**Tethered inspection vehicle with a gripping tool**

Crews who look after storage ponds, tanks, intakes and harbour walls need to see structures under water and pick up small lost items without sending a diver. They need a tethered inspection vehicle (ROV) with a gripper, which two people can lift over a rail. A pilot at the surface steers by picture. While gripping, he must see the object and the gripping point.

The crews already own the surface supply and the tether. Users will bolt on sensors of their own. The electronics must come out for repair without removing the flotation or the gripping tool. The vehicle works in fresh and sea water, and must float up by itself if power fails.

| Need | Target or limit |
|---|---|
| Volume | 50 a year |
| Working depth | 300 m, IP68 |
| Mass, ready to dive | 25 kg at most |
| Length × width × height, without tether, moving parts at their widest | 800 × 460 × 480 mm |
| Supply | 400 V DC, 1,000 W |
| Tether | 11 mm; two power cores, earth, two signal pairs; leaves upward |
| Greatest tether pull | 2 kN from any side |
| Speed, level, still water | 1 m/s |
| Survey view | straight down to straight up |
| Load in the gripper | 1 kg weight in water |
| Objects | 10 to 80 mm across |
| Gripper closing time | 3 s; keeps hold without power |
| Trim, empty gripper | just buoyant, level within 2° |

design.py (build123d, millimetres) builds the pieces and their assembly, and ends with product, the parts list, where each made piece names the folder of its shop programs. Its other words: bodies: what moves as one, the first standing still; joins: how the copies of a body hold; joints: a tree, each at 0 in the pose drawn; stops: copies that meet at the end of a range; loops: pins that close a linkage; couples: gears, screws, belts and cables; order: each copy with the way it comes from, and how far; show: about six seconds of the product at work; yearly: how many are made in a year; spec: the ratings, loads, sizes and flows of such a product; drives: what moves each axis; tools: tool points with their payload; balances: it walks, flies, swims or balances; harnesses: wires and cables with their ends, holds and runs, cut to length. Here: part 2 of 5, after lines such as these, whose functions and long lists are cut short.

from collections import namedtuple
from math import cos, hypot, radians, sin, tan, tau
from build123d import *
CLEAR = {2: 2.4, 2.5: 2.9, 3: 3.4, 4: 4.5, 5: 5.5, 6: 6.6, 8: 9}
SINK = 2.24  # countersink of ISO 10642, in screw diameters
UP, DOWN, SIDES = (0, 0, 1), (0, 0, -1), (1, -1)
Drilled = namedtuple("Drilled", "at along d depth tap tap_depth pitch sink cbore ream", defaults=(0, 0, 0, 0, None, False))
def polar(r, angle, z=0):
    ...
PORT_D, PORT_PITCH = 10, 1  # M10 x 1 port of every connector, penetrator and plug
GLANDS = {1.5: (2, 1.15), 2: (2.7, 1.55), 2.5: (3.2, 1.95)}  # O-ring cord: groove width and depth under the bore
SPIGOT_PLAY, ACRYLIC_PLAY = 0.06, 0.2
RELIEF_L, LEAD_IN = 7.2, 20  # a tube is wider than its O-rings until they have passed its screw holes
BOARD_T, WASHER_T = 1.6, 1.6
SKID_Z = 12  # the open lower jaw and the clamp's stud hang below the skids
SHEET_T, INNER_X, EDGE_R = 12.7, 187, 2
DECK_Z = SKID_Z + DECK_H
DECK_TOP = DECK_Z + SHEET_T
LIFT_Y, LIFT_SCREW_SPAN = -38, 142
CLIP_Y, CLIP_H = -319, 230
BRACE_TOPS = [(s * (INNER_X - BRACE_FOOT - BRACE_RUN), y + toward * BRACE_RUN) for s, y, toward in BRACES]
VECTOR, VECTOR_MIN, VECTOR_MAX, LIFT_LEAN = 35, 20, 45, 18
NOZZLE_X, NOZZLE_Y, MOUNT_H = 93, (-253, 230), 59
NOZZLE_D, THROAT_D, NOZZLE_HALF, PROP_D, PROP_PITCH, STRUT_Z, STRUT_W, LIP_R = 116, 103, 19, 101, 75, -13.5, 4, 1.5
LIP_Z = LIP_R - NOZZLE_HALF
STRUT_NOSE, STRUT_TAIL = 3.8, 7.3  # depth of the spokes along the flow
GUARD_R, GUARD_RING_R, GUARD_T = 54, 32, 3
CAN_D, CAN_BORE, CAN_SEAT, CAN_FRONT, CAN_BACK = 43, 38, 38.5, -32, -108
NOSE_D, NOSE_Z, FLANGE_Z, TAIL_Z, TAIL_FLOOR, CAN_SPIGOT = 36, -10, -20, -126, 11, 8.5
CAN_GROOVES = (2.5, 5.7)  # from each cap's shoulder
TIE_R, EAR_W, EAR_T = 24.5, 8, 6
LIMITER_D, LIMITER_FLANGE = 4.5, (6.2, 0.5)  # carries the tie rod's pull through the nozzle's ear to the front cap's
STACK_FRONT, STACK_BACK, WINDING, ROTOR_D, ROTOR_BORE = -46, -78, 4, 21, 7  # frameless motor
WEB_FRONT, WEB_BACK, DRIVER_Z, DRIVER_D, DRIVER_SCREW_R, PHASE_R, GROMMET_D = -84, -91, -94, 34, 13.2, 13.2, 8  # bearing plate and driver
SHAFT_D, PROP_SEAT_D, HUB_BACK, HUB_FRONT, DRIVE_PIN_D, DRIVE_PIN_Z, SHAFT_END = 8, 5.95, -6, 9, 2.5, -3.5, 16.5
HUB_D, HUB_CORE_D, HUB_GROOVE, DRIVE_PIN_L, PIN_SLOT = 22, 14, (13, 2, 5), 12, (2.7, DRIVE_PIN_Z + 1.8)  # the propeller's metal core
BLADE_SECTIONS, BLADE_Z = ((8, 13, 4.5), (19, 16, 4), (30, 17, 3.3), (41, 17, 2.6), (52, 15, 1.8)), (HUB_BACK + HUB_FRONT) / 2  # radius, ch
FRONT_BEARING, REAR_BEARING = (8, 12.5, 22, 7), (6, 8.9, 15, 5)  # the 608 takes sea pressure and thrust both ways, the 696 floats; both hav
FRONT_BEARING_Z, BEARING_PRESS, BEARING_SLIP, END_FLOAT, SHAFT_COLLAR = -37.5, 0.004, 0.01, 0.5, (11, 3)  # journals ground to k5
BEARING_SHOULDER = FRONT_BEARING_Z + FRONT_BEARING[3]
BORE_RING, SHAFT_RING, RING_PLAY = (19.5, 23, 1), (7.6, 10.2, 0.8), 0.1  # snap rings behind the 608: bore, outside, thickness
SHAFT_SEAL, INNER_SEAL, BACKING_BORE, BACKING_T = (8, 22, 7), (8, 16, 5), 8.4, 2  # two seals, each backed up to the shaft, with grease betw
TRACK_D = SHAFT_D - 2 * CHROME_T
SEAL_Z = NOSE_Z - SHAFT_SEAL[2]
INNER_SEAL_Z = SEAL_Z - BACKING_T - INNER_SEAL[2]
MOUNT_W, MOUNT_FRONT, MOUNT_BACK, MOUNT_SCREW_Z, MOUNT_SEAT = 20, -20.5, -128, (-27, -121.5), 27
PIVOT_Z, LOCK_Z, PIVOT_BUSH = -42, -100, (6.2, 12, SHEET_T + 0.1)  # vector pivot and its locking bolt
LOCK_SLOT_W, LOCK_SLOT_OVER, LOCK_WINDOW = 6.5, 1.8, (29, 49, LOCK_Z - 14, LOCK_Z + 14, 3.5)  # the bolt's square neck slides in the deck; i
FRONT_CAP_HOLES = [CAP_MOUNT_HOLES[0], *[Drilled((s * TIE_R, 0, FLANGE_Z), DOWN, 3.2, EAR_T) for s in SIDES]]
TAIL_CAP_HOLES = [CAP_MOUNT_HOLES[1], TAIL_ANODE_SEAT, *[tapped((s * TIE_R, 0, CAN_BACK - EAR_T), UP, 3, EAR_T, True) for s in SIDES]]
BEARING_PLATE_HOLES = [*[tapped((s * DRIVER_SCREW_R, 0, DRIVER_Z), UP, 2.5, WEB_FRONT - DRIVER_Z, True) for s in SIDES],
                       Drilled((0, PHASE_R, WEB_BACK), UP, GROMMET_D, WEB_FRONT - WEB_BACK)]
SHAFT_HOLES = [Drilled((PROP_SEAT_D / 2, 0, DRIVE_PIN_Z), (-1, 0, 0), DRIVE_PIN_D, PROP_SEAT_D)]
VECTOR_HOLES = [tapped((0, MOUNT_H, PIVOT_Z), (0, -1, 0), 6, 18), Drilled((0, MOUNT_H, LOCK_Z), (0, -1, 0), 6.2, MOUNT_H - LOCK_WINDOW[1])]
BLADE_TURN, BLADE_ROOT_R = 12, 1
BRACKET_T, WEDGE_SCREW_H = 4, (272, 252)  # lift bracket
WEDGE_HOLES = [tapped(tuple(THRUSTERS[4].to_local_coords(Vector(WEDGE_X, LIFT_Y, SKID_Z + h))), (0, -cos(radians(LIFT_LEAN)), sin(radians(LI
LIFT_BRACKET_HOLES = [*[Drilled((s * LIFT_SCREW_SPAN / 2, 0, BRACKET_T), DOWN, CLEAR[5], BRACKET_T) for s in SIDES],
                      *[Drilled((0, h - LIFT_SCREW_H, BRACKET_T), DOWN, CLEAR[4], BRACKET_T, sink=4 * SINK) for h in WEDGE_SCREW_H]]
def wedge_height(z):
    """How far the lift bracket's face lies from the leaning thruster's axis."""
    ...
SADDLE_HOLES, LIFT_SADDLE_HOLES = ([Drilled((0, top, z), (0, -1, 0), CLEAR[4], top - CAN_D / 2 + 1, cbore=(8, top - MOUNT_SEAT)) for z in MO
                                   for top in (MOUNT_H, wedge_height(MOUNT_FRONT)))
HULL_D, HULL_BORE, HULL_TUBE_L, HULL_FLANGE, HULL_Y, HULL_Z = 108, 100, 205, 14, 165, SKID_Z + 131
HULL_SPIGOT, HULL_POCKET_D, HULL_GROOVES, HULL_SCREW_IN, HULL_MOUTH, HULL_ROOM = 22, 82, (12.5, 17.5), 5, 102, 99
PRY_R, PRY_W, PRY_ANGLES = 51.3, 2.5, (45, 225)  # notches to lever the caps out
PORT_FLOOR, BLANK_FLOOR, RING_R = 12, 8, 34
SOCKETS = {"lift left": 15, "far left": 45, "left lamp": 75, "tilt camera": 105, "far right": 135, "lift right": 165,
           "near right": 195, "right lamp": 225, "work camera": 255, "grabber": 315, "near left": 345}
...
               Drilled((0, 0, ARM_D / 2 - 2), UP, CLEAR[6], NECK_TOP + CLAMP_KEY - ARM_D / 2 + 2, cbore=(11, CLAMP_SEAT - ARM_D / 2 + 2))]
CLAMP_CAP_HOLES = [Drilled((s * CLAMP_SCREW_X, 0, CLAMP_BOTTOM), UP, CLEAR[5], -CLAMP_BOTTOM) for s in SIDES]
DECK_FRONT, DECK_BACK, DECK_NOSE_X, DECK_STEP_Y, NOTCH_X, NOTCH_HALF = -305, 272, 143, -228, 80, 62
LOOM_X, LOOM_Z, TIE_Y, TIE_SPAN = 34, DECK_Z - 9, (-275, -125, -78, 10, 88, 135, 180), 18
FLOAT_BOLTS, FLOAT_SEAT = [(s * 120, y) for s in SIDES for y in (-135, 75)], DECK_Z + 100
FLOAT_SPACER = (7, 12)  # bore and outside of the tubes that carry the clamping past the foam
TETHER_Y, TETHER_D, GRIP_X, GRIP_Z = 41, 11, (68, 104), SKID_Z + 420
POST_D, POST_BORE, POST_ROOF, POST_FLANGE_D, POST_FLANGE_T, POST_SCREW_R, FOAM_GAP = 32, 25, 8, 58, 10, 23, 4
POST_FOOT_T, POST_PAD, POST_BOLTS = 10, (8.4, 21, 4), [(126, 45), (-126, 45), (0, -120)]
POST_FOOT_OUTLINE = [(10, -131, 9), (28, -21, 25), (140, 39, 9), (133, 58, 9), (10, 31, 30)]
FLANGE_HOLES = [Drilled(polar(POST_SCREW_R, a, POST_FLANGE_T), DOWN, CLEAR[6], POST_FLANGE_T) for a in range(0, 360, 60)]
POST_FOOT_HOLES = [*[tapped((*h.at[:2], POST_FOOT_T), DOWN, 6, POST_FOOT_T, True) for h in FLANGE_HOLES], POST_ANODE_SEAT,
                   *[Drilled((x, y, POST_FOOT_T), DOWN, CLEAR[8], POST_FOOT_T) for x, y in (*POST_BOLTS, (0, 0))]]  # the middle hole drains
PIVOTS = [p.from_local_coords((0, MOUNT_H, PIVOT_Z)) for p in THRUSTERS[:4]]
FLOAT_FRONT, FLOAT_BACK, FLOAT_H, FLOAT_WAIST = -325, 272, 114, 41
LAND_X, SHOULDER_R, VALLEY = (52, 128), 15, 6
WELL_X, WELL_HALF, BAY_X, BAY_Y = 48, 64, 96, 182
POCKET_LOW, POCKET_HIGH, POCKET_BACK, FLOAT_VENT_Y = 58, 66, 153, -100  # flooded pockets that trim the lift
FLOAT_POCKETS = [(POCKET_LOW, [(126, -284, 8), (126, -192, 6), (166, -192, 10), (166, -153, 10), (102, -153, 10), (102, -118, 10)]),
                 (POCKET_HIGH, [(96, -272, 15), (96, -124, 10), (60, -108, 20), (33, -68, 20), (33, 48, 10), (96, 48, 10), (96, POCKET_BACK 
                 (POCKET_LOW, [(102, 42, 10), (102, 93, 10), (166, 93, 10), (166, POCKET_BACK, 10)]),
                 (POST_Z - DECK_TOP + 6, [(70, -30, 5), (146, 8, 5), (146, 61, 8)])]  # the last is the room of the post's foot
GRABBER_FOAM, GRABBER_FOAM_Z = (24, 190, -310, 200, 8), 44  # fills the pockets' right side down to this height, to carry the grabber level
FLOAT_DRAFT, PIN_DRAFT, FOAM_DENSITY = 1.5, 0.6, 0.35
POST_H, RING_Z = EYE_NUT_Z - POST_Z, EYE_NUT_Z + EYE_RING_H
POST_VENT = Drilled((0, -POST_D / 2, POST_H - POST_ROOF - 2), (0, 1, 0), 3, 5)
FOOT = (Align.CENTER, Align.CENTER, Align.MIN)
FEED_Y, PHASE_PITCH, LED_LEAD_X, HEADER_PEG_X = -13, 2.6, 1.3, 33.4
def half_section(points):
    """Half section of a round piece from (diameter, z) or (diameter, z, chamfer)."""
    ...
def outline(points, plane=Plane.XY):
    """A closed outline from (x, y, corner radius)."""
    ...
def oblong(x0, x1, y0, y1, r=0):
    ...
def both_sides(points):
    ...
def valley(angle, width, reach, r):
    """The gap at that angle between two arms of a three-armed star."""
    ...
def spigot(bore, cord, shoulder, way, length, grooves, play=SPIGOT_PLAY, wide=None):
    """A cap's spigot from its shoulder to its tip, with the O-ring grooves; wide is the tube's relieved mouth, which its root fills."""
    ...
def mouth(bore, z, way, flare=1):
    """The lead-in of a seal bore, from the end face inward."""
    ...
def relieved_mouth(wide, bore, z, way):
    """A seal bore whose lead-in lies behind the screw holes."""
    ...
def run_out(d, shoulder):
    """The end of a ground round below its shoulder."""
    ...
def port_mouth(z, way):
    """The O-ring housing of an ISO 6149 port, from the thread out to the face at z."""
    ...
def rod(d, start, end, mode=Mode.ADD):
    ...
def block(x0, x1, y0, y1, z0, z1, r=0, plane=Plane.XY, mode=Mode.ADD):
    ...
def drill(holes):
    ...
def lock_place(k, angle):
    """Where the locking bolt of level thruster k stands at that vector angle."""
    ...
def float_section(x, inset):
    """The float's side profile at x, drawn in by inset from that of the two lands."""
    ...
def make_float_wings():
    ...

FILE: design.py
def make_float_wells():
    """What runs through the float from above: thruster wells, camera bay, tether hole, air vent and bolt holes."""
    near, far, high = LIFT_Y - WELL_HALF, LIFT_Y + WELL_HALF, FLOAT_H + 10
    grow, niche = tan(radians(PIN_DRAFT)), EYE_Y - WINDOW_D / 2 - FOAM_GAP
    with BuildPart() as wells:
        extrude(outline([(WELL_X, near, 62), (150, near, 30), (200, near - 36, 0), (200, far + 36, 0), (150, far, 30), (WELL_X, far, 62)]), high, dir=UP, taper=-FLOAT_DRAFT)
        mirror(about=Plane.YZ)
        extrude(outline(both_sides([(WINDOW_HALF - EYE_BEVEL, niche, 12), (WINDOW_HALF + EYE_FLANGE, BAY_Y, 12), (BAY_X, BAY_Y, 12), (BAY_X, FLOAT_BACK + 16, 12)])),
                high, dir=UP, taper=-FLOAT_DRAFT)
        for d, z, places in ((22, 0, [(0, TETHER_Y)]), (FLOAT_SPACER[1] + 1, 0, FLOAT_BOLTS), (POST_D + 2 * FOAM_GAP, 0, [(0, 0)]), (8.5, 0, [(0, FLOAT_VENT_Y)]),
                             (27, FLOAT_SEAT - DECK_TOP, FLOAT_BOLTS)):
            with Locations(*[(x, y, z) for x, y in places]):
                Cone(d / 2, d / 2 + grow * (high - z), high - z, align=FOOT)
    return wells.part


def make_float_pockets():
    """What is sunk into the float from below: trim pockets, cable ways and room over the deck's screw heads."""
    with BuildPart() as pockets:
        for height, half in FLOAT_POCKETS:
            extrude(outline(both_sides(half)), height, dir=UP, taper=FLOAT_DRAFT)
        extrude(outline(oblong(*GRABBER_FOAM), Plane.XY.offset(POCKET_HIGH + 2)), GRABBER_FOAM_Z - POCKET_HIGH - 2, dir=UP, taper=FLOAT_DRAFT, mode=Mode.SUBTRACT)
        extrude(outline(oblong(-160, 160, -279, -244, 3)), 50, dir=UP, taper=FLOAT_DRAFT)
        extrude(outline(oblong(58, 84, POCKET_BACK - 16, BAY_Y + 10, 3)), EYE_H - 9, dir=UP, taper=FLOAT_DRAFT)
        for r, places in ((10, BRACE_TOPS), (14, [(p.X, p.Y) for p in PIVOTS]),
                          (13, [(s * LOOM_X, TIE_Y[k]) for s in SIDES for k in (1, 2, 3)]), (25, [lock_place(k, (VECTOR_MIN + VECTOR_MAX) / 2) for k in range(4)])):
            with Locations(*places):
                Cone(r, r - 1, 9, align=FOOT)
    return pockets.part


def make_float_skin():
    with BuildPart() as skin:
        loft([float_section(LAND_X[0] * k / 6, VALLEY * cos(radians(90 * (k / 6) ** 2)) ** 2) for k in range(-6, 7)])
        for s in SIDES:
            extrude(float_section(s * LAND_X[0], 0), LAND_X[1] - LAND_X[0], dir=(s, 0, 0))
            loft([float_section(s * (LAND_X[1] + SHOULDER_R * sin(radians(a))), SHOULDER_R * (1 - cos(radians(a)))) for a in range(0, 85, 14)])
        add(make_float_wings())
    return skin.part


def make_float():
    with BuildPart() as foam:
        add(make_float_skin())
        add(make_float_wells(), mode=Mode.SUBTRACT)
        add(make_float_pockets(), mode=Mode.SUBTRACT)
    return foam.part


def make_float_spacer():
    return make_ring(*FLOAT_SPACER, FLOAT_SEAT - DECK_TOP)


def make_eye_post():
    roof = POST_H - POST_ROOF
    with BuildPart() as post:
        revolve(half_section([(POST_BORE, 0, 0.5), (POST_FLANGE_D, 0, 0.5), (POST_FLANGE_D, POST_FLANGE_T, 0.5), (POST_D, POST_FLANGE_T), (POST_D, POST_H, 1),
                              (CLEAR[8], POST_H), (CLEAR[8], roof), (POST_BORE, roof)]), Axis.Z)
        fillet(post.edges().filter_by(GeomType.CIRCLE).filter_by(lambda e: abs(e.radius - POST_D / 2) < 0.01).sort_by(Axis.Z)[0], 1.8)
        drill([*FLANGE_HOLES, POST_VENT])
    return post.part


def make_post_foot():
    with BuildPart() as foot:
        extrude(outline(both_sides(POST_FOOT_OUTLINE)), POST_FOOT_T, dir=UP)
        drill(POST_FOOT_HOLES)
    return foot.part


# ================================================================ thruster
def make_thruster_tube():
    front_seat, tail_seat = CAN_FRONT - CAN_SPIGOT - 0.5, CAN_BACK + CAN_SPIGOT + 1
    with BuildPart() as tube:
        revolve(half_section([(CAN_D, CAN_BACK, 0.3), (CAN_D, CAN_FRONT, 0.3), *mouth(CAN_SEAT, CAN_FRONT, -1), (CAN_SEAT, front_seat), (CAN_BORE, front_seat - 1), (CAN_BORE, WEB_BACK),
                              (CAN_BORE - 2, WEB_BACK), (CAN_BORE - 2, tail_seat), (CAN_SEAT, tail_seat), *mouth(CAN_SEAT, CAN_BACK, 1)[::-1]]), Axis.Z)
    return tube.part


def tie_ears(z):
    """A cap's two ears for the tie rods, from z down."""
    with BuildSketch(Plane.XY.offset(z)) as ears:
        Circle(CAN_D / 2)
        SlotCenterToCenter(2 * TIE_R, EAR_W)
        fillet(ears.vertices().filter_by(lambda v: abs(hypot(v.X, v.Y) - CAN_D / 2) < 0.01), 3.5)
        Circle(CAN_BORE / 2, mode=Mode.SUBTRACT)
    extrude(ears.sketch, EAR_T, dir=DOWN)


def make_front_cap():
    bearing_d, groove, backing, wall = FRONT_BEARING[2] + BEARING_SLIP, FRONT_BEARING_Z - BORE_RING[2] - RING_PLAY, SEAL_Z - BACKING_T, INNER_SEAL_Z - 2.5
    with BuildPart() as cap:
        revolve(half_section([(NOSE_D, NOSE_Z, 0.5), (NOSE_D, FLANGE_Z), (CAN_D, FLANGE_Z), (CAN_D, CAN_FRONT), *spigot(CAN_SEAT, 1.5, CAN_FRONT, -1, CAN_SPIGOT, CAN_GROOVES),
                              (bearing_d, CAN_FRONT - CAN_SPIGOT, 0.4), (bearing_d, groove), (BORE_RING[1], groove), (BORE_RING[1], FRONT_BEARING_Z), (bearing_d, FRONT_BEARING_Z),
                              (bearing_d, BEARING_SHOULDER), (19, BEARING_SHOULDER), (14, wall), (BACKING_BORE, wall), (BACKING_BORE, INNER_SEAL_Z),
                              (INNER_SEAL[1], INNER_SEAL_Z), (INNER_SEAL[1], backing, 0.4), (SHAFT_SEAL[1], backing), (SHAFT_SEAL[1], NOSE_Z, 0.5)]), Axis.Z)
        tie_ears(FLANGE_Z)
        drill(FRONT_CAP_HOLES)
    return cap.part


def make_backing_ring():
    return make_ring(BACKING_BORE, SHAFT_SEAL[1] - SPIGOT_PLAY, BACKING_T)


def make_tail_cap():
    with BuildPart() as cap:
        revolve(half_section([*port_mouth(TAIL_Z, 1), (CAN_D, TAIL_Z, 1.2), (CAN_D, CAN_BACK), *spigot(CAN_SEAT, 1.5, CAN_BACK, 1, CAN_SPIGOT, CAN_GROOVES),
                              (32, CAN_BACK + CAN_SPIGOT, 0.4), (32, TAIL_Z + TAIL_FLOOR), (PORT_D, TAIL_Z + TAIL_FLOOR)]), Axis.Z)
        tie_ears(CAN_BACK)
        drill(TAIL_CAP_HOLES)
    return cap.part


def make_bearing_plate():
    d, bearing_d, floor = CAN_BORE - 0.04, REAR_BEARING[2] + BEARING_SLIP, WEB_FRONT - REAR_BEARING[3] - END_FLOAT
    with BuildPart() as plate:
        revolve(half_section([(d, STACK_BACK), (d, WEB_BACK, 0.4), (13, WEB_BACK), (13, floor), (bearing_d, floor), (bearing_d, WEB_FRONT, 0.4),
                              (35.4, WEB_FRONT), (35.4, STACK_BACK)]), Axis.Z)
        for s in SIDES:
            rod(5.5, (s * DRIVER_SCREW_R, 0, WEB_BACK), (s * DRIVER_SCREW_R, 0, DRIVER_Z))
        drill(BEARING_PLATE_HOLES)
    return plate.part


def make_thruster_shaft():
    """Bearings and rotor go on from the rear, each over smaller steps; only the seals pass over the ground and chromed track before the collar."""
    end, rear, journal, seat_d, thread_from = WEB_FRONT - REAR_BEARING[3], REAR_BEARING[0] + BEARING_PRESS, FRONT_BEARING[0] + BEARING_PRESS, ROTOR_BORE - 0.04, HUB_FRONT - 2.5
    land, groove, track = FRONT_BEARING[0] - 0.04, FRONT_BEARING_Z - SHAFT_RING[2] - RING_PLAY, BEARING_SHOULDER + SHAFT_COLLAR[1]
    with BuildPart() as shaft:
        revolve(half_section([(0, end), (rear, end, 0.4), *run_out(rear, WEB_FRONT), (seat_d, WEB_FRONT), (seat_d, STACK_FRONT), (land, STACK_FRONT, 0.2), (land, groove),
                              (SHAFT_RING[0], groove), (SHAFT_RING[0], FRONT_BEARING_Z), (journal, FRONT_BEARING_Z), *run_out(journal, BEARING_SHOULDER),
                              (SHAFT_COLLAR[0], BEARING_SHOULDER), (SHAFT_COLLAR[0], track), (TRACK_D, track), (TRACK_D, HUB_BACK - 1.2), (SHAFT_D - 0.6, HUB_BACK),
                              (PROP_SEAT_D, HUB_BACK), (PROP_SEAT_D, thread_from, 0.2), (5, thread_from), (5, SHAFT_END, 0.6), (0, SHAFT_END)]), Axis.Z)
        drill(SHAFT_HOLES)
    return shaft.part

def make_nozzle():
    ends, throat, rim = [polar(GUARD_R, a)[:2] for a in range(45, 360, 90)], THROAT_D / 2, NOZZLE_D / 2
    with BuildPart() as nozzle:
        with BuildSketch(Plane.XZ):
            with BuildLine():
                Bezier((throat, STRUT_Z), (throat + 0.1, STRUT_Z - 3), (throat + 2.5, -NOZZLE_HALF), (rim - LIP_R, -NOZZLE_HALF))
                RadiusArc((rim - LIP_R, -NOZZLE_HALF), (rim, LIP_Z), -LIP_R)
                Bezier((rim, LIP_Z), (rim - 0.1, LIP_Z + 1.5), (rim - 1.6, LIP_Z + 1.5), (rim - 1.7, LIP_Z + 7))
                Polyline((rim - 1.7, LIP_Z + 7), (rim - 2, NOZZLE_HALF - 0.5), (rim - 2.5, NOZZLE_HALF), (throat + 0.7, NOZZLE_HALF), (throat + 0.3, NOZZLE_HALF - 0.4), (throat, STRUT_Z))
            make_face()
        revolve(axis=Axis.Z)
        revolve(half_section([(NOSE_D + 0.5, FLANGE_Z, 0.5), (42.4, FLANGE_Z), (42.6, STRUT_Z), (42.2, HUB_BACK, 1), (NOSE_D, HUB_BACK), (NOSE_D - 4, NOSE_Z + 2),
                              (14, NOSE_Z + 2), (14, NOSE_Z), (NOSE_D + 0.2, NOSE_Z)]), Axis.Z)
        for a in range(45, 360, 90):
            with BuildSketch(Plane(polar(19.5, a, STRUT_Z), x_dir=UP, z_dir=polar(1, a))):
                with BuildLine():
                    ThreePointArc((1.2 - STRUT_NOSE, 1.6), (-STRUT_NOSE, 0), (1.2 - STRUT_NOSE, -1.6))
                    Polyline((1.2 - STRUT_NOSE, -1.6), (0, -STRUT_W / 2), (STRUT_TAIL, -1.3), (STRUT_TAIL, 1.3), (0, STRUT_W / 2), (1.2 - STRUT_NOSE, 1.6))
                make_face()
            extrude(amount=34.5)
        for s in SIDES:
            extrude(outline(oblong(s * 19, s * (TIE_R + EAR_W / 2), -EAR_W / 2, EAR_W / 2, 1.5), Plane.XY.offset(STRUT_Z)), STRUT_Z - FLANGE_Z, dir=DOWN, taper=1)
        drill([Drilled((x, y, NOZZLE_HALF), DOWN, 1.8, 7.5) for x, y in ends] + [Drilled((s * TIE_R, 0, STRUT_Z), DOWN, LIMITER_D + 0.1, STRUT_Z - FLANGE_Z) for s in SIDES])
    return nozzle.part


def make_guard():
    with BuildPart() as guard:
        with BuildSketch():
            Circle(GUARD_RING_R + 0.8)
            Circle(GUARD_RING_R - 0.8, mode=Mode.SUBTRACT)
            for a in (0, 90):
                Rectangle(2 * GUARD_RING_R, 1.8, rotation=a)
            with PolarLocations((GUARD_R + GUARD_RING_R) / 2, 4, 45):
                Rectangle(GUARD_R - GUARD_RING_R, 2.4)
            with PolarLocations(GUARD_R, 4, 45):
                Circle(2.5)
                Circle(1.25, mode=Mode.SUBTRACT)
        extrude(amount=GUARD_T)
        revolve(outline([(0, 0, 0), (16, 0, 0), (16, GUARD_T + 2, 1.5), (0, GUARD_T + 2, 0)], Plane.XZ), Axis.Z)
    return guard.part


def make_hub_core_blank(bore=round(PROP_SEAT_D)):
    d, low, high = HUB_GROOVE
    with BuildPart() as blank:
        revolve(half_section([(bore, HUB_BACK), (HUB_CORE_D, HUB_BACK), (HUB_CORE_D, low), (d, low), (d, high), (HUB_CORE_D, high), (HUB_CORE_D, HUB_FRONT), (bore, HUB_FRONT)]), Axis.Z)
    return blank.part


def make_hub_core():
    """Knurled and moulded into the propeller: the nut clamps it against the shaft's shoulder, and its slot takes the drive pin."""
    with BuildPart() as core:
        add(make_hub_core_blank())
        block(-HUB_CORE_D, HUB_CORE_D, -PIN_SLOT[0] / 2, PIN_SLOT[0] / 2, HUB_BACK, PIN_SLOT[1], mode=Mode.SUBTRACT)
    return core.part


def make_right_propeller():
    with BuildPart() as propeller:
        for a in JAW_ANGLES:
            for r, chord, thick in BLADE_SECTIONS:
                lay = Vector(polar(tau * r, a + 90, PROP_PITCH))  # along the helix at that radius
                with BuildSketch(Plane(polar(r, a, BLADE_Z), x_dir=lay, z_dir=polar(1, a))):
                    Ellipse(chord / 2, thick / 2)
            loft()
        Cylinder(PROP_D / 2, 40, rotation=(0, 0, 60), mode=Mode.INTERSECT)
        revolve(half_section([(0, HUB_BACK), (HUB_D - 0.3, HUB_BACK), (HUB_D, BLADE_Z), (HUB_D - 0.3, HUB_FRONT, 0.3), (0, HUB_FRONT)]).rotate(Axis.Z, VALLEYS[0]), Axis.Z)
        fillet([e for e in propeller.edges().filter_by(GeomType.BSPLINE) if hypot(*tuple(e @ 0.5)[:2]) < HUB_D / 2 + 0.1], BLADE_ROOT_R)
        add(make_hub_core_blank(0), mode=Mode.SUBTRACT)
    return propeller.part


def make_left_propeller():
    with BuildPart() as propeller:
        add(make_right_propeller().mirror(Plane.XZ))
    return propeller.part


def make_vector_mount():
    with BuildPart() as mount:
        block(-MOUNT_W / 2, MOUNT_W / 2, MOUNT_BACK, MOUNT_FRONT, -MOUNT_H, 2 - CAN_D / 2, 6, Plane.XZ)
        rod(CAN_D, (0, 0, MOUNT_BACK), (0, 0, MOUNT_FRONT), Mode.SUBTRACT)
        extrude(outline(oblong(*LOCK_WINDOW), Plane.YZ), MOUNT_W, both=True, mode=Mode.SUBTRACT)
        drill(SADDLE_HOLES + VECTOR_HOLES)
    return mount.part


def make_pivot_bush():
    return make_ring(*PIVOT_BUSH)


def make_lift_mount():
    with BuildPart() as mount:
        extrude(outline([(CAN_D / 2 - 2, MOUNT_BACK, 0), (wedge_height(MOUNT_BACK), MOUNT_BACK, 0), (wedge_height(MOUNT_FRONT), MOUNT_FRONT, 0), (CAN_D / 2 - 2, MOUNT_FRONT, 0)], Plane.YZ),
                MOUNT_W / 2, both=True)
        rod(CAN_D, (0, 0, MOUNT_BACK), (0, 0, MOUNT_FRONT), Mode.SUBTRACT)
        drill(LIFT_SADDLE_HOLES + WEDGE_HOLES)
    return mount.part


def make_lift_bracket():
    ear = LIFT_SCREW_SPAN / 2
    with BuildPart() as bracket:
        extrude(outline(both_sides([(11, -46, 5), (11, -31, 5), (ear + 8, -31, 10), (ear + 8, 8, 7), (ear - 8, 8, 7), (ear - 8, -5, 4)])), BRACKET_T, dir=UP)
        drill(LIFT_BRACKET_HOLES)
    return bracket.part


def make_driver_board():
    with BuildPart() as board:
        Cylinder(DRIVER_D / 2, BOARD_T, align=FOOT)
        drill([Drilled((s * DRIVER_SCREW_R, 0, 0), UP, 2.7, BOARD_T) for s in SIDES])
    return board.part


# ================================================================ hull
def make_hull_tube():
    far, near = ([*relieved_mouth(HULL_MOUTH, HULL_BORE, z, way), *mouth(HULL_ROOM, z + way * (HULL_SPIGOT + 0.5), way)] for z, way in ((HULL_TUBE_L, -1), (0, 1)))
    with BuildPart() as tube:
        revolve(half_section([(HULL_D, 0, 0.3), (HULL_D, HULL_TUBE_L, 0.3), *far, *near[::-1]]), Axis.Z)
        drill(HULL_TUBE_HOLES)
    return tube.part


def hull_cap(floor):
    revolve(half_section([(0, 0), (HULL_D, 0, 1.5), (HULL_D, -HULL_FLANGE, 0.3), *spigot(HULL_BORE, 2.5, -HULL_FLANGE, -1, HULL_SPIGOT, HULL_GROOVES, wide=HULL_MOUTH),
                          (HULL_POCKET_D, -HULL_FLANGE - HULL_SPIGOT, 0.3), (HULL_POCKET_D, -floor), (0, -floor)]), Axis.Z)
    for a in PRY_ANGLES:
        block(PRY_R, HULL_D, -HULL_D / 2, HULL_D / 2, -HULL_FLANGE, PRY_W - HULL_FLANGE, plane=Plane.XY.rotated((0, 0, a)), mode=Mode.SUBTRACT)
    drill(HULL_CAP_HOLES)


def make_blank_cap():
    with BuildPart() as cap:
        hull_cap(BLANK_FLOOR)
    return cap.part


def make_connector_cap():
    with BuildPart() as cap:
        hull_cap(PORT_FLOOR)
        drill([*HULL_PORTS, *TRAY_SEATS, *DOWEL_SEATS, *PROBE_SEATS, *CONNECTOR_SEATS, ANODE_SEAT])
    return cap.part


def make_tray_blank():
    tip = TRAY_D - 2 * TRAY_NOSE * tan(radians(LEAD_IN))
    with BuildPart() as blank:
        revolve(half_section([(0, 0), (TRAY_D, 0), (TRAY_D, TRAY_L - TRAY_NOSE), (tip, TRAY_L), (0, TRAY_L)]), Axis.Z)
    return blank.part


def make_tray():
    with BuildPart() as tray:
        add(Plane((0, 0, TRAY_DROP), x_dir=UP, z_dir=(1, 0, 0)).location * make_tray_blank())
        block(0, TRAY_L, -TRAY_D, TRAY_D, -TRAY_SKIRT, TRAY_DROP, mode=Mode.INTERSECT)
        block(0, TRAY_L, -TRAY_UPPER, TRAY_UPPER, TRAY_T, TRAY_DROP, mode=Mode.SUBTRACT)
        block(0, TRAY_L, -TRAY_LOWER, TRAY_LOWER, -TRAY_SKIRT, 0, mode=Mode.SUBTRACT)
        block(-TRAY_BAY, TRAY_BAY, -TRAY_LOWER, TRAY_LOWER, 0, TRAY_T, 9, mode=Mode.SUBTRACT)
        for s in SIDES:
            block(0, TAB_T, s * TRAY_UPPER, s * (TRAY_UPPER + TAB_W), TRAY_DROP, TAB_H)
        drill(TRAY_HOLES)
    return tray.part


def make_control_board():
    (x, y), tip, half = (v / 2 for v in CONTROL_SIZE), CONTROL_SIZE[0] / 2 + COMPASS_TONGUE[0], COMPASS_TONGUE[1] / 2
    with BuildPart() as board:
        extrude(outline([(-x, -y, 2), (x, -y, 2), (x, -half, 3), (tip, -half, 2), (tip, half, 2), (x, half, 3), (x, y, 2), (-x, y, 2)]), BOARD_T, dir=UP)
        drill([Drilled((*at, 0), UP, 3.2, BOARD_T) for at in CONTROL_HOLES])
    return board.part


def make_filter_board():
    x, y = (v / 2 for v in FILTER_SIZE)
    with BuildPart() as board:
        block(-x, x, -y, y, 0, BOARD_T, 2)
        drill([*[Drilled((*at, 0), UP, 3.2, BOARD_T) for at in FILTER_HOLES], *[Drilled((s * HEADER_PEG_X, 0, 0), UP, 3, BOARD_T) for s in SIDES]])
    return board.part


def make_connector_board():
    with BuildPart() as board:
        with BuildSketch():
            Circle(CONNECTOR_BOARD_D / 2)
            for a in (*SOCKETS.values(), TETHER_ANGLE):  # each socket's leads pass through a notch
                with PolarLocations(RING_R + 6, 1, 180 - a):
                    SlotCenterToCenter(12, 11 if a == TETHER_ANGLE else 7, mode=Mode.SUBTRACT)
        extrude(amount=BOARD_T)
        drill([Drilled((-SENSOR_AT[0], 0, 0), UP, SENSOR_HOLE_D, BOARD_T), *[Drilled((*at, 0), UP, d, BOARD_T) for d, places in ((3.2, CONNECTOR_HOLES), (POWER_HOLE_D, POWER_PADS)) for at in places]])
    return board.part


def make_cap_probe():
    with BuildPart() as board:
        with BuildSketch() as sketch:
            Circle(PROBE_R)
            Circle(PROBE_R - CAP_PROBE_W, mode=Mode.SUBTRACT)
            Polygon((0, 0), *[polar(2 * PROBE_R, 270 - s * CAP_PROBE_HALF)[:2] for s in SIDES], align=None, mode=Mode.INTERSECT)
            fillet(sketch.vertices(), 2)
        extrude(amount=BOARD_T, dir=UP)
        drill([Drilled((*at, 0), UP, 3.2, BOARD_T) for at in CAP_PROBE_HOLES])
    return board.part


def make_tray_probe():
    x, y = TRAY_PROBE_HOLES[0]
    with BuildPart() as board:
        extrude(outline(both_sides([(5, 0.25 - PROBE_R, 1.5), (x + 5, y - 5, 5), (x + 5, y + 4.5, 2)])), BOARD_T, dir=UP)
        drill([Drilled((*at, 0), UP, 3.2, BOARD_T) for at in TRAY_PROBE_HOLES])
    return board.part


def make_hull_hanger():
    with BuildPart() as hanger:
        extrude(outline(both_sides(HANGER_OUTLINE), Plane.XY.offset(HANGER_EAR_L)), HANGER_EAR_L + HANGER_T - HANGER_LIP, dir=DOWN)
        block(-HANGER_W / 2, HANGER_W / 2, HANGER_FOOT, HANGER_TOP - HANGER_EAR_T, HANGER_LIP, HANGER_EAR_L, mode=Mode.SUBTRACT)
        rod(HULL_D, (0, 0, 0), (0, 0, -HANGER_T), Mode.SUBTRACT)
        drill(HANGER_HOLES)
    return hanger.part


# ================================================================ cameras and lamps
def make_camera_window():
    with BuildPart() as window:
        revolve(half_section([(WINDOW_D, -WINDOW_HALF, EYE_BEVEL), (WINDOW_D, WINDOW_HALF, EYE_BEVEL),
                              *mouth(WINDOW_BORE, WINDOW_HALF, -1, 1.4), *mouth(WINDOW_BORE, -WINDOW_HALF, 1, 1.4)[::-1]]), Axis.Z)
    return window.part


def make_camera_cap():
    with BuildPart() as cap:
        revolve(half_section([*port_mouth(0, -1), (EYE_CAP_D, 0, EYE_BEVEL), (EYE_CAP_D, -EYE_FLANGE, 0.3), *spigot(WINDOW_BORE, 2, -EYE_FLANGE, -1, EYE_SPIGOT, EYE_GROOVES, ACRYLIC_PLAY),
                              (EYE_POCKET_D, -EYE_FLANGE - EYE_SPIGOT, 0.4), (EYE_POCKET_D, -EYE_FLANGE), (PORT_D, -EYE_FLANGE)]), Axis.Z)
        drill([*EYE_CAP_HOLES, EYE_ANODE_SEAT])
    return cap.part


def make_camera_cheek():
    with BuildPart() as cheek:
        extrude(outline([(-30, -EYE_H, 1), (30, -EYE_H, 1), (30, CHEEK_TOP, 24), (-14, CHEEK_TOP, 10), (-14, 10, 3), (10, 10, 9), (10, -10, 9), (-30, -22, 3)]), SHEET_T / 2, both=True)
        drill(CHEEK_HOLES)
    return cheek.part


def make_camera_chassis():
    shelf = SERVO_Z + SERVO_EAR_T
    with BuildPart() as chassis:
        block(SPINE_X, SPINE_X + 4, -8, 8, shelf, WINDOW_HALF)
        block(SPINE_X, 13, -9, 9, shelf, shelf + 3, 1)
        for x, s in zip(SERVO_HOLES_X, (-1, 1)):
            block(x - 2.2 * s, x + 3 * s, -3, 3, shelf, shelf + 7.5, 1)
        block(SPINE_X, 9, -9, 9, CRADLE_ARMS[1] + 4.5, CRADLE_ARMS[1] + 8.5, 1)
        extrude(outline([(SPINE_X, -9, 1), (-6, -25, 5), (11, -23, 5), (11, 23, 5), (-6, 25, 5), (SPINE_X, 9, 1)], Plane.XY.offset(WINDOW_HALF - 3)), 3, dir=UP)
        block(SERVO_MID - SERVO_CASE[0] / 2 - 0.25, SERVO_MID + SERVO_CASE[0] / 2 + 0.25, -SERVO_CASE[1] / 2 - 0.25, SERVO_CASE[1] / 2 + 0.25, shelf, shelf + 3, mode=Mode.SUBTRACT)
        drill([*[Drilled((x, 0, shelf), UP, 1.7, 7.5) for x in SERVO_HOLES_X], Drilled((0, 0, CRADLE_ARMS[1]), UP, JOURNAL_D + 0.6, 10), Drilled((0, 0, WINDOW_HALF), DOWN, 14, 3),
               Drilled((SPINE_X, 0, SPINE_HOLE_Z), (1, 0, 0), 8, 4), *[Drilled((0, s * CHASSIS_SCREW_R, WINDOW_HALF), DOWN, CLEAR[3], 3) for s in SIDES]])
    return chassis.part


def make_camera_cradle():
    low, high = CRADLE_ARMS
    with BuildPart() as cradle:
        block(CRADLE_BACK - 3, CRADLE_BACK, -10, 10, low, high + 4)
        block(CRADLE_BACK - 3, 6, -6, 6, low, low + 4, 2)
        block(CRADLE_BACK - 3, CRADLE_BACK, -17, 17, -4, 4)
        for y, z in LIGHT_HOLES:
            rod(6, (CRADLE_BACK, y, z), (LIGHT_X, y, z))
        drill([Drilled((LIGHT_X, y, z), (-1, 0, 0), 1.7, 9) for y, z in LIGHT_HOLES])
        extrude(outline([(CRADLE_BACK - 3, -6, 0), (*polar(27.5, -66)[:2], 1), (18, 0, 10), (*polar(27.5, 66)[:2], 1), (CRADLE_BACK - 3, 6, 0)], Plane.XY.offset(high)), 4, dir=UP)  # its horns are the hard stops
        revolve(half_section([(0, high + 4), (JOURNAL_D, high + 4), (JOURNAL_D, high + 9, 0.5), (0, high + 9)]), Axis.Z)
        drill([Drilled((0, 0, high), UP, 6.5, 9), SPLINE_SEAT,
               *[Drilled((CRADLE_BACK, s * MODULE_SCREW_Y, 0), (-1, 0, 0), CLEAR[2], 3) for s in SIDES]])
        with Locations((0, 0, SERVO_Z + SPLINE_TOP)):  # the drill's point under the reamed seat
            Cone(2.25, 0.6, 1, align=FOOT, mode=Mode.SUBTRACT)
    return cradle.part


def make_light_board():
    with BuildPart() as board:
        block(*LIGHT_OUTLINE, 0, BOARD_T, 2)
        drill([Drilled((0, 0, 0), UP, MODULE_LENS_D + 1, BOARD_T), *[Drilled((*at, 0), UP, CLEAR[2], BOARD_T) for at in LIGHT_HOLES]])
    return board.part


def make_lens_hood():
    """Keeps the light's reflection in the window out of the lens."""
    bore = MODULE_LENS_D + 0.2
    with BuildPart() as hood:
        revolve(half_section([(bore, 15), (bore + 2.4, 15), (bore + 2.4, 21), (28, 29.5), (25.5, 29.5), (13, 21), (13, 20), (bore, 20)]), Axis.Z)
    return hood.part


def make_lamp_body():
    rebate, floor = GLASS_Z - GLANDS[1.5][1], LAMP_FLOOR - LAMP_L
    with BuildPart() as body:
        revolve(half_section([*port_mouth(-LAMP_L, 1), (LAMP_D, -LAMP_L, 1.5), (LAMP_D, -BEZEL_L - BEZEL_GAP, 0.3), (BEZEL_THREAD - 1.5, -BEZEL_L - BEZEL_GAP), (BEZEL_THREAD - 1.5, 1.8 - BEZEL_L), (BEZEL_THREAD, 1.8 - BEZEL_L),
                              (BEZEL_THREAD, rebate, 0.6), (20, rebate), (20, GLASS_Z), (LED_BOARD_D + 0.5, GLASS_Z), (LED_BOARD_D + 0.5, LED_Z), (LAMP_BORE, LED_Z),
                              (LAMP_BORE, floor), (PORT_D, floor)]), Axis.Z)
    return body.part


def make_lamp_bezel():
    lip = GLASS_Z + GLASS_T
    with BuildPart() as bezel:
        revolve(half_section([(LENS_D, 0, 0.6), (LAMP_D, 0, 0.8), (LAMP_D, -BEZEL_L, 0.3), (BEZEL_THREAD, -BEZEL_L), (BEZEL_THREAD, GLASS_Z), (BEZEL_THREAD - 1, GLASS_Z),
                              (BEZEL_THREAD - 1, lip), (LENS_D, lip)]), Axis.Z)
    return bezel.part


def make_led_board():
    with BuildPart() as board:
        Cylinder(LED_BOARD_D / 2, LED_BOARD_T, align=FOOT)
    return board.part


def pinch_place(plane, d, z, way=1):
    """Where the screw of a slit collar bears."""
    return plane.location * Plane((-way * PINCH_HEAD, -d / 2 - COLLAR_WALL - 3, z), z_dir=(-way, 0, 0)).location


def collar(plane, d, z, way=1, width=COLLAR_W):
    """A slit collar round a lamp or camera, with two ears below it."""
    ends = [plane.from_local_coords((0, 0, z + s * width / 2)) for s in SIDES]
    screw = Plane(pinch_place(plane, d, z, way))
    rod(d + 2 * COLLAR_WALL, *ends)
    block(-way * PINCH_HEAD, way * PINCH_TAIL, -d / 2 - COLLAR_WALL - 7, -d / 4, z - COLLAR_W / 2, z + COLLAR_W / 2, 1.5, plane)
    rod(d, *[plane.from_local_coords((0, 0, z + s * 40)) for s in SIDES], Mode.SUBTRACT)
    block(-0.75, 0.75, -d / 2 - COLLAR_WALL - 8, 0, z - width / 2, z + width / 2, 0, plane, Mode.SUBTRACT)
    drill([Drilled(screw.origin, -screw.z_dir, 2.3, PINCH_HEAD + PINCH_TAIL, cbore=(3.2, PINCH_HEAD))])


def peg_groove(pivot, peg, dips):
    """The groove of a collar's stop peg; its ends are the least and the greatest dip."""
    with BuildSketch(Plane(pivot, x_dir=(0, 1, 0), z_dir=(1, 0, 0))) as groove:
        SlotArc(Edge.make_three_point_arc(*[polar(peg[0], a) for a in (dips[0] + 2, sum(dips) / 2, dips[1] - 2)]), peg[1] + 0.6)
    return groove.sketch


def make_right_lamp_collar():
    face = Vector(LAMP_PAD_X, 0, LAMP_PIVOT_Z)
    peg, out = face - (0, 0, LAMP_PEG[0]), Vector(TRUNNION_L, 0, 0)
    with BuildPart() as ring:
        rod(LAMP_PAD_D, face, (LAMP_D / 2 - 1, 0, LAMP_PIVOT_Z))
        rod(TRUNNION_D, face, face + out)
        rod(LAMP_PEG[1], peg, peg + out)
        collar(Plane.XY, LAMP_D, LAMP_COLLAR_Z, width=LAMP_COLLAR_W)
        drill([Drilled(face + out, (-1, 0, 0), 5, 8)])  # for a heat-set insert
    return ring.part


def make_left_lamp_collar():
    with BuildPart() as ring:
        add(make_right_lamp_collar().mirror(Plane.YZ))
    return ring.part

def make_right_lamp_bracket():
    wall, y, z = INNER_X - LAMP_X, CLIP_Y - LAMP_Y, SKID_Z + CLIP_H - LAMP_Z
    pivot = LAMPS[0].from_local_coords((LAMP_PAD_X, 0, LAMP_PIVOT_Z)) - LAMPS[0].origin
    with BuildPart() as bracket:
        block(wall - CLIP_IN, wall + SHEET_T + CLIP_OUT, y - 26, y + 8, z - 10, z + 9, 3)
        fillet(bracket.faces().filter_by(Plane.XY).edges(), 1.5)
        extrude(outline([(y - 6, z - 7, 0), (y + 16, z - 7, 8), (pivot.Y + 5, pivot.Z - 11.5, 0), (pivot.Y - 6.5, pivot.Z + 11, 0), (y + 6, z + 7, 8), (y - 6, z + 7, 0)],
                        Plane.YZ.offset(wall - CLIP_IN)), CLIP_IN, dir=(1, 0, 0))
        rod(LAMP_PAD_D + 4, pivot, pivot + (LAMP_ARM_T, 0, 0))
        rod(42, pivot, pivot - (CLIP_IN, 0, 0), Mode.SUBTRACT)  # room for the collar's swing
        extrude(outline([(y - 12.4, z - 11, 0), (y + 9, z - 11, 0), (y + 9, z + 10, 0), (y - 15, z + 10, 0)], Plane.YZ.offset(wall)), SHEET_T, dir=(1, 0, 0), mode=Mode.SUBTRACT)
        extrude(peg_groove(pivot, LAMP_PEG, LAMP_DIPS), LAMP_ARM_T, dir=(1, 0, 0), mode=Mode.SUBTRACT)
        drill([Drilled((wall - CLIP_IN, y, z), (1, 0, 0), CLEAR[4], 25), Drilled(pivot, (1, 0, 0), TRUNNION_D + 0.4, LAMP_ARM_T)])
    return bracket.part


def make_left_lamp_bracket():
    with BuildPart() as bracket:
        add(make_right_lamp_bracket().mirror(Plane.YZ))
    return bracket.part


def make_work_camera_bracket():
    pivot = SPY.from_local_coords((SPY_PAD_X, 0, SPY_COLLAR_Z)) - (0, DECK_FRONT, DECK_Z)
    with BuildPart() as bracket:
        block(SPY_SCREW_X[0] - 7, pivot.X, 0, SHEET_T, 0, SPY_FOOT_T, 2, Plane.XZ)
        extrude(outline([(0, 0, 0), (0, SHEET_T, 0), (pivot.Y + 3, pivot.Z + 9, 0), (pivot.Y - 3, pivot.Z - 9, 0), (-SPY_FOOT_T, 0, 0)], Plane.YZ.offset(pivot.X)), SPY_ARM_T, dir=(-1, 0, 0))
        rod(SPY_PAD_D + 2, pivot, pivot - (SPY_ARM_T, 0, 0))
        extrude(peg_groove(pivot, SPY_PEG, SPY_DIPS), SPY_PEG[1] + 0.5, dir=(-1, 0, 0), mode=Mode.SUBTRACT)
        drill([Drilled(pivot, (-1, 0, 0), 5.3, SPY_ARM_T), *[Drilled((x, 0, SHEET_T / 2), (0, -1, 0), CLEAR[5], SPY_FOOT_T) for x in SPY_SCREW_X]])
    return bracket.part


def make_work_camera_collar():
    face = Vector(SPY_PAD_X, 0, SPY_COLLAR_Z)
    peg = face - (0, 0, SPY_PEG[0])
    with BuildPart() as ring:
        rod(SPY_PAD_D, face, (-SPY_D / 2 - 1, 0, SPY_COLLAR_Z))
        rod(SPY_PEG[1], peg, peg - (SPY_PEG[1], 0, 0))
        collar(Plane.XY, SPY_D, SPY_COLLAR_Z, -1)
        drill([Drilled(face, (1, 0, 0), 6, 9.5)])  # for a heat-set insert
    return ring.part


# ================================================================ grabber
def make_grabber_tube():
    with BuildPart() as tube:
        revolve(half_section([(ARM_D, -ARM_L, 0.3), (ARM_D, 0, 0.3), *relieved_mouth(ARM_MOUTH, ARM_SEAT, 0, -1), (ARM_SEAT, -ARM_SEAT_L), (ARM_BORE, -ARM_SEAT_L - 1),
                              (ARM_BORE, ARM_SEAT_L + 1 - ARM_L), (ARM_SEAT, ARM_SEAT_L - ARM_L), *relieved_mouth(ARM_MOUTH, ARM_SEAT, -ARM_L, 1)[::-1]]), Axis.Z)
        drill(ARM_HOLES)
    return tube.part


def make_grabber_nose():
    chamber, cup = NUT_FRONT + STROKE / 2, BUSH_Z - CUP_GROOVE
    with BuildPart() as nose:
        revolve(half_section([*mouth(CUP_D, HEAD_Z, -1)[::-1], (HEAD_D, HEAD_Z, 0.3), (HEAD_D, 0, 1.5), *spigot(ARM_SEAT, 1.5, 0, -1, ARM_SEAT_L, ARM_GROOVES, wide=ARM_MOUTH)[:-1], (ARM_SEAT - SPIGOT_PLAY, 1.5 - ARM_SEAT_L),
                              (CARTRIDGE_D, -ARM_SEAT_L), (CARTRIDGE_D, MOTOR_Z, 0.5), (MOTOR_D, MOTOR_Z, 0.4), (MOTOR_D, ADAPTOR_Z), (THRUST_D + 0.2, ADAPTOR_Z, 0.3), (THRUST_D + 0.2, THRUST_Z),
                              (NUT_D + 0.2, THRUST_Z), (NUT_D + 0.2, chamber), (ROD_D + 0.2, chamber), (ROD_D + 0.2, cup), (CUP_D, cup)]), Axis.Z)
        with BuildSketch(Plane.YZ):  # the cross pin runs in these slots and keeps the nut from turning
            with Locations((0, KEY_Z)):
                RectangleRounded(KEY_SLOT, STROKE + 2 + KEY_D, KEY_D / 2)
        extrude(amount=CARTRIDGE_D, both=True, mode=Mode.SUBTRACT)
        drill(NOSE_HOLES)
    return nose.part


def make_grabber_tail():
    with BuildPart() as tail:
        revolve(half_section([(PORT_D, -ARM_TAIL), (ARM_D, -ARM_TAIL, 1), (ARM_D, 0, 0.3), *spigot(ARM_SEAT, 1.5, 0, 1, ARM_SEAT_L - 1, ARM_GROOVES, wide=ARM_MOUTH),
                              (12, ARM_SEAT_L - 1, 0.5), (12, 0), (PORT_D, 0)]), Axis.Z)
        drill(ARM_TAIL_HOLES)
    return tail.part


def make_motor_adaptor():
    with BuildPart() as adaptor:
        revolve(half_section([(10.1, MOTOR_Z, 0.3), (MOTOR_D - SPIGOT_PLAY, MOTOR_Z, 0.3), (MOTOR_D - SPIGOT_PLAY, ADAPTOR_Z, 0.4), (10.1, ADAPTOR_Z)]), Axis.Z)
        drill(ADAPTOR_HOLES)
    return adaptor.part


def make_lead_screw_blank():
    back, end = COLLAR_Z - SCREW_COLLAR, TONGUE_Z - TONGUE_L
    with BuildPart() as blank:
        revolve(half_section([(0, SCREW_TIP), (ROD_D, SCREW_TIP, 1), (ROD_D, COLLAR_Z), (13, COLLAR_Z, 0.3), (13, back, 0.3), (ROD_D, back), (ROD_D, end, 0.4), (0, end)]), Axis.Z)
    return blank.part


def make_lead_screw():
    with BuildPart() as screw:
        add(make_lead_screw_blank())
        for s in SIDES:
            block(-ROD_D, ROD_D, s * TONGUE_T / 2, s * ROD_D, TONGUE_Z - TONGUE_L, TONGUE_Z, mode=Mode.SUBTRACT)
    return screw.part


def make_coupling_blank():
    with BuildPart() as blank:
        revolve(half_section([(0, D_BORE_Z[0]), (COUPLING_D, D_BORE_Z[0], 0.3), (COUPLING_D, COUPLING_Z, 0.3), (0, COUPLING_Z)]), Axis.Z)
    return blank.part


def make_coupling():
    (end, floor), slot = D_BORE_Z, TONGUE_T + TONGUE_PLAY
    with BuildPart() as coupling:
        add(make_coupling_blank())
        block(-COUPLING_D, COUPLING_D, -slot / 2, slot / 2, COUPLING_Z - TONGUE_L, COUPLING_Z, mode=Mode.SUBTRACT)
        with BuildSketch(Plane.XY.offset(end)):
            Circle((MOTOR_SHAFT_D + D_BORE_PLAY) / 2)
            with Locations((0, MOTOR_FLAT + D_BORE_PLAY / 2)):
                Rectangle(ROD_D, ROD_D, align=(Align.CENTER, Align.MIN), mode=Mode.SUBTRACT)
            with Locations(*[(s * D_BORE_CORNER[0], D_BORE_CORNER[1]) for s in SIDES]):  # the cutter runs out into both corners
                Circle(1)
        extrude(amount=floor - end, mode=Mode.SUBTRACT)
        drill(COUPLING_HOLES)
    return coupling.part


def make_lead_nut():
    tap_end = ROD_END + 2 * LEAD
    with BuildPart() as nut:
        revolve(half_section([(ROD_D, NUT_BACK), (NUT_D, NUT_BACK, 0.5), (NUT_D, NUT_FRONT, 0.5), (TENON_D, NUT_FRONT, 0.3), (TENON_D, tap_end), (ROD_D, tap_end)]), Axis.Z)
        drill(NUT_HOLES)
    return nut.part


def make_guide_bush():
    top = HEAD_Z + BUSH_FLANGE[1]
    with BuildPart() as bush:
        revolve(half_section([(ROD_D + 0.1, BUSH_Z), (CUP_D - 0.04, BUSH_Z, 0.3), (CUP_D - 0.04, HEAD_Z), (BUSH_FLANGE[0] - 0.05, HEAD_Z), (BUSH_FLANGE[0] - 0.05, top, 0.3), (ROD_D + 0.1, top, 0.3)]), Axis.Z)
    return bush.part


def star_slots(width, z0, z1):
    for a in JAW_ANGLES:
        block(0, 30, -width / 2, width / 2, z0, z1, plane=Plane.XY.rotated((0, 0, a)), mode=Mode.SUBTRACT)


def make_push_rod_blank():
    with BuildPart() as blank:
        revolve(half_section([(0, ROD_END), (TENON_D - TENON_PLAY, ROD_END, 0.5), (TENON_D - TENON_PLAY, NUT_FRONT), (ROD_TRACK_D, NUT_FRONT + ROD_BEVEL),
                              *run_out(ROD_TRACK_D, SPIDER_BACK), (SPIDER_D, SPIDER_BACK, 0.5), (SPIDER_D, SPIDER_FRONT, 0.8), (0, SPIDER_FRONT)]), Axis.Z)
    return blank.part


def make_push_rod():
    with BuildPart() as push_rod:
        add(make_push_rod_blank())
        for a in VALLEYS:
            extrude(outline(valley(a, JAW_T, 12, SPIDER_VALLEY), Plane.XY.offset(SPIDER_BACK)), SPIDER_FRONT - SPIDER_BACK, dir=UP, mode=Mode.SUBTRACT)
        star_slots(FORK_W, SPIDER_SLOT, SPIDER_FRONT)
        drill(ROD_HOLES)
    return push_rod.part


def make_grabber_head_blank():
    recess = HEAD_Z + BUSH_FLANGE[1]
    with BuildPart() as blank:
        revolve(half_section([(BUSH_FLANGE[0], HEAD_Z, 0.3), (HEAD_D, HEAD_Z, 0.3), (HEAD_D, HEAD_BASE + 2), (2 * LUG_R, JAW_Z - 5), (2 * LUG_R, JAW_Z + 4), (HEAD_D, HEAD_FRONT), (HEAD_BORE, HEAD_FRONT),
                              (HEAD_BORE, SLOT_Z + 1), (SPIDER_D + 1, SLOT_Z + 1), (SPIDER_D + 1, recess), (BUSH_FLANGE[0], recess)]), Axis.Z)
    return blank.part


def make_grabber_head():
    with BuildPart() as head:
        add(make_grabber_head_blank())
        for a in VALLEYS:
            extrude(outline(valley(a, LUG_W, 26, LUG_VALLEY), Plane.XY.offset(HEAD_BASE)), HEAD_FRONT, dir=UP, mode=Mode.SUBTRACT)
        star_slots(SLOT_W, SLOT_Z, HEAD_FRONT)
        drill(HEAD_HOLES)
    return head.part


def make_jaw():
    with BuildPart() as jaw:
        extrude(outline(JAW_OUTLINE), JAW_T / 2, both=True)
        block(-8, 14, -HEEL - 5, FORK_DEPTH, -FORK_W / 2, FORK_W / 2, mode=Mode.SUBTRACT)  # fork for the link
        drill(JAW_HOLES)
    return jaw.part


def make_jaw_link():
    with BuildPart() as link:
        with BuildSketch():
            with Locations((-LINK_L / 2, 0)):
                SlotCenterToCenter(LINK_L, LINK_W)
        extrude(amount=LINK_T / 2, both=True)
        drill(LINK_HOLES)
    return link.part


def make_clamp_saddle():
    with BuildPart() as saddle:
        extrude(outline(both_sides([(CLAMP_W / 2, CLAMP_GAP / 2, 0), (CLAMP_W / 2, CLAMP_TOP, 2), (11, CLAMP_TOP, 3.3), (11, CLAMP_FLANGE_Z, 3.3),
                                    (CLAMP_FLANGE_W / 2, CLAMP_FLANGE_Z, 2), (CLAMP_FLANGE_W / 2, NECK_TOP + CLAMP_KEY, 1)]), Plane.XZ), CLAMP_L / 2, both=True)
        rod(ARM_D, (0, -CLAMP_L, 0), (0, CLAMP_L, 0), Mode.SUBTRACT)
        drill(CLAMP_HOLES)
    return saddle.part


def make_clamp_cap():
    with BuildPart() as cap:
        extrude(outline(both_sides([(CLAMP_W / 2, CLAMP_BOTTOM, 1), (CLAMP_W / 2, -CLAMP_GAP / 2, 0)]), Plane.XZ), CLAMP_L / 2, both=True)
        rod(ARM_D, (0, -CLAMP_L, 0), (0, CLAMP_L, 0), Mode.SUBTRACT)
        drill(CLAMP_CAP_HOLES)
    return cap.part


# ================================================================ bought parts
HEADS = {"ISO4762": {2: (3.8, 2), 2.5: (4.5, 2.5), 3: (5.5, 3), 4: (7, 4), 5: (8.5, 5), 6: (10, 6), 8: (13, 8)},
         "ISO7380": {2.5: (4.7, 1.4), 3: (5.7, 1.65), 4: (7.6, 2.2), 5: (9.5, 2.75), 6: (10.5, 3.3), 8: (14, 4.4)}, "TAPPING": {2.2: (4.2, 1.8), 2.9: (5.5, 2.4)}}
LOCK_NUTS = {3: (5.5, 2.4, 4), 4: (7, 3.2, 5), 5: (8, 4.7, 6.2), 6: (10, 5.2, 7), 8: (13, 6.8, 9.2)}


def make_screw(name):
    kind, size = name.split()
    d, length = map(float, size.lstrip("M").split("x"))
    if kind == "ISO10642":
        top, head = 0, [(d, (d - SINK * d) / 2), (SINK * d, 0)]
    elif kind in ("ISO4026", "ROD"):
        top, head = 0, [(d, 0)]
    else:
        across, top = HEADS[kind][d]
        head = [(d, 0), (across, 0), *([(across, top, 0.1 * d)] if kind == "ISO4762" else [(across, 0.2 * top), (0.88 * across, 0.5 * top), (0.68 * across, 0.8 * top), (0.45 * across, top)])]
    tip = [(0.2 * d, -length), (d, 0.8 * d - length)] if kind == "TAPPING" else [(d, -length, 0.12 * d)]
    with BuildPart() as screw:
        revolve(half_section([(0, -length), *tip, *head, (0, top)]), Axis.Z)
        if kind != "ROD":
            with BuildSketch(Plane.XY.offset(top)):
                RegularPolygon((0.4 if kind == "ISO4762" else 0.3) * d, 6, major_radius=False)
            extrude(amount=-0.4 * d, mode=Mode.SUBTRACT)
    return screw.part


def make_ring(bore, d, length):
    with BuildPart() as ring:
        revolve(half_section([(bore, 0), (d, 0), (d, length), (bore, length)]), Axis.Z)
    return ring.part


def make_eased_ring(bore, d, length, ease=0.3):
    with BuildPart() as ring:
        revolve(half_section([(bore, 0, ease), (d, 0, ease), (d, length, ease), (bore, length, ease)]), Axis.Z)
    return ring.part


def make_spring_pin(d, length):
    with BuildPart() as pin:
        revolve(half_section([(0.6 * d, 0), (d, 0, d / 10), (d, length, d / 10), (0.6 * d, length)]), Axis.Z)
        block(0, d, -0.06 * d, 0.06 * d, 0, length, mode=Mode.SUBTRACT)
    return pin.part


def make_dowel():
    with BuildPart() as pin:
        revolve(half_section([(0, 0), (DOWEL_D, 0, 0.3), (DOWEL_D, DOWEL_L, 0.3), (0, DOWEL_L)]), Axis.Z)
    return pin.part


def make_disc_spring():
    """As fitted; it bears on a narrow land at each edge."""
    bore, d, t = DISC
    with BuildPart() as disc:
        revolve(half_section([(d - 1, 0), (d, 0), (d, t), (bore + 1, DISC_H), (bore, DISC_H), (bore, DISC_H - t)]), Axis.Z)
    return disc.part


def make_hanger_nut():
    d, length, flange, t = HANGER_NUT
    with BuildPart() as nut:
        revolve(half_section([(5, -length), (d, -length, 0.5), (d, 0), (flange, 0), (flange, t), (5, t)]), Axis.Z)
    return nut.part


def make_split_ring(bore, d, t, gap=0.4):
    with BuildPart() as ring:
        add(make_ring(bore, d, t))
        block(0, d, -gap / 2, gap / 2, 0, t, mode=Mode.SUBTRACT)
    return ring.part


def make_nut(d, locking=True):
    flats, body, height = LOCK_NUTS[d]
    with BuildPart() as nut:
        with BuildSketch():
            RegularPolygon(flats / 2, 6, major_radius=False)
        extrude(amount=body)
        if locking:
            revolve(half_section([(0, body), (0.94 * flats, body), (0.94 * flats, height, 0.12 * d), (0, height)]), Axis.Z)
        Hole(d / 2)
    return nut.part
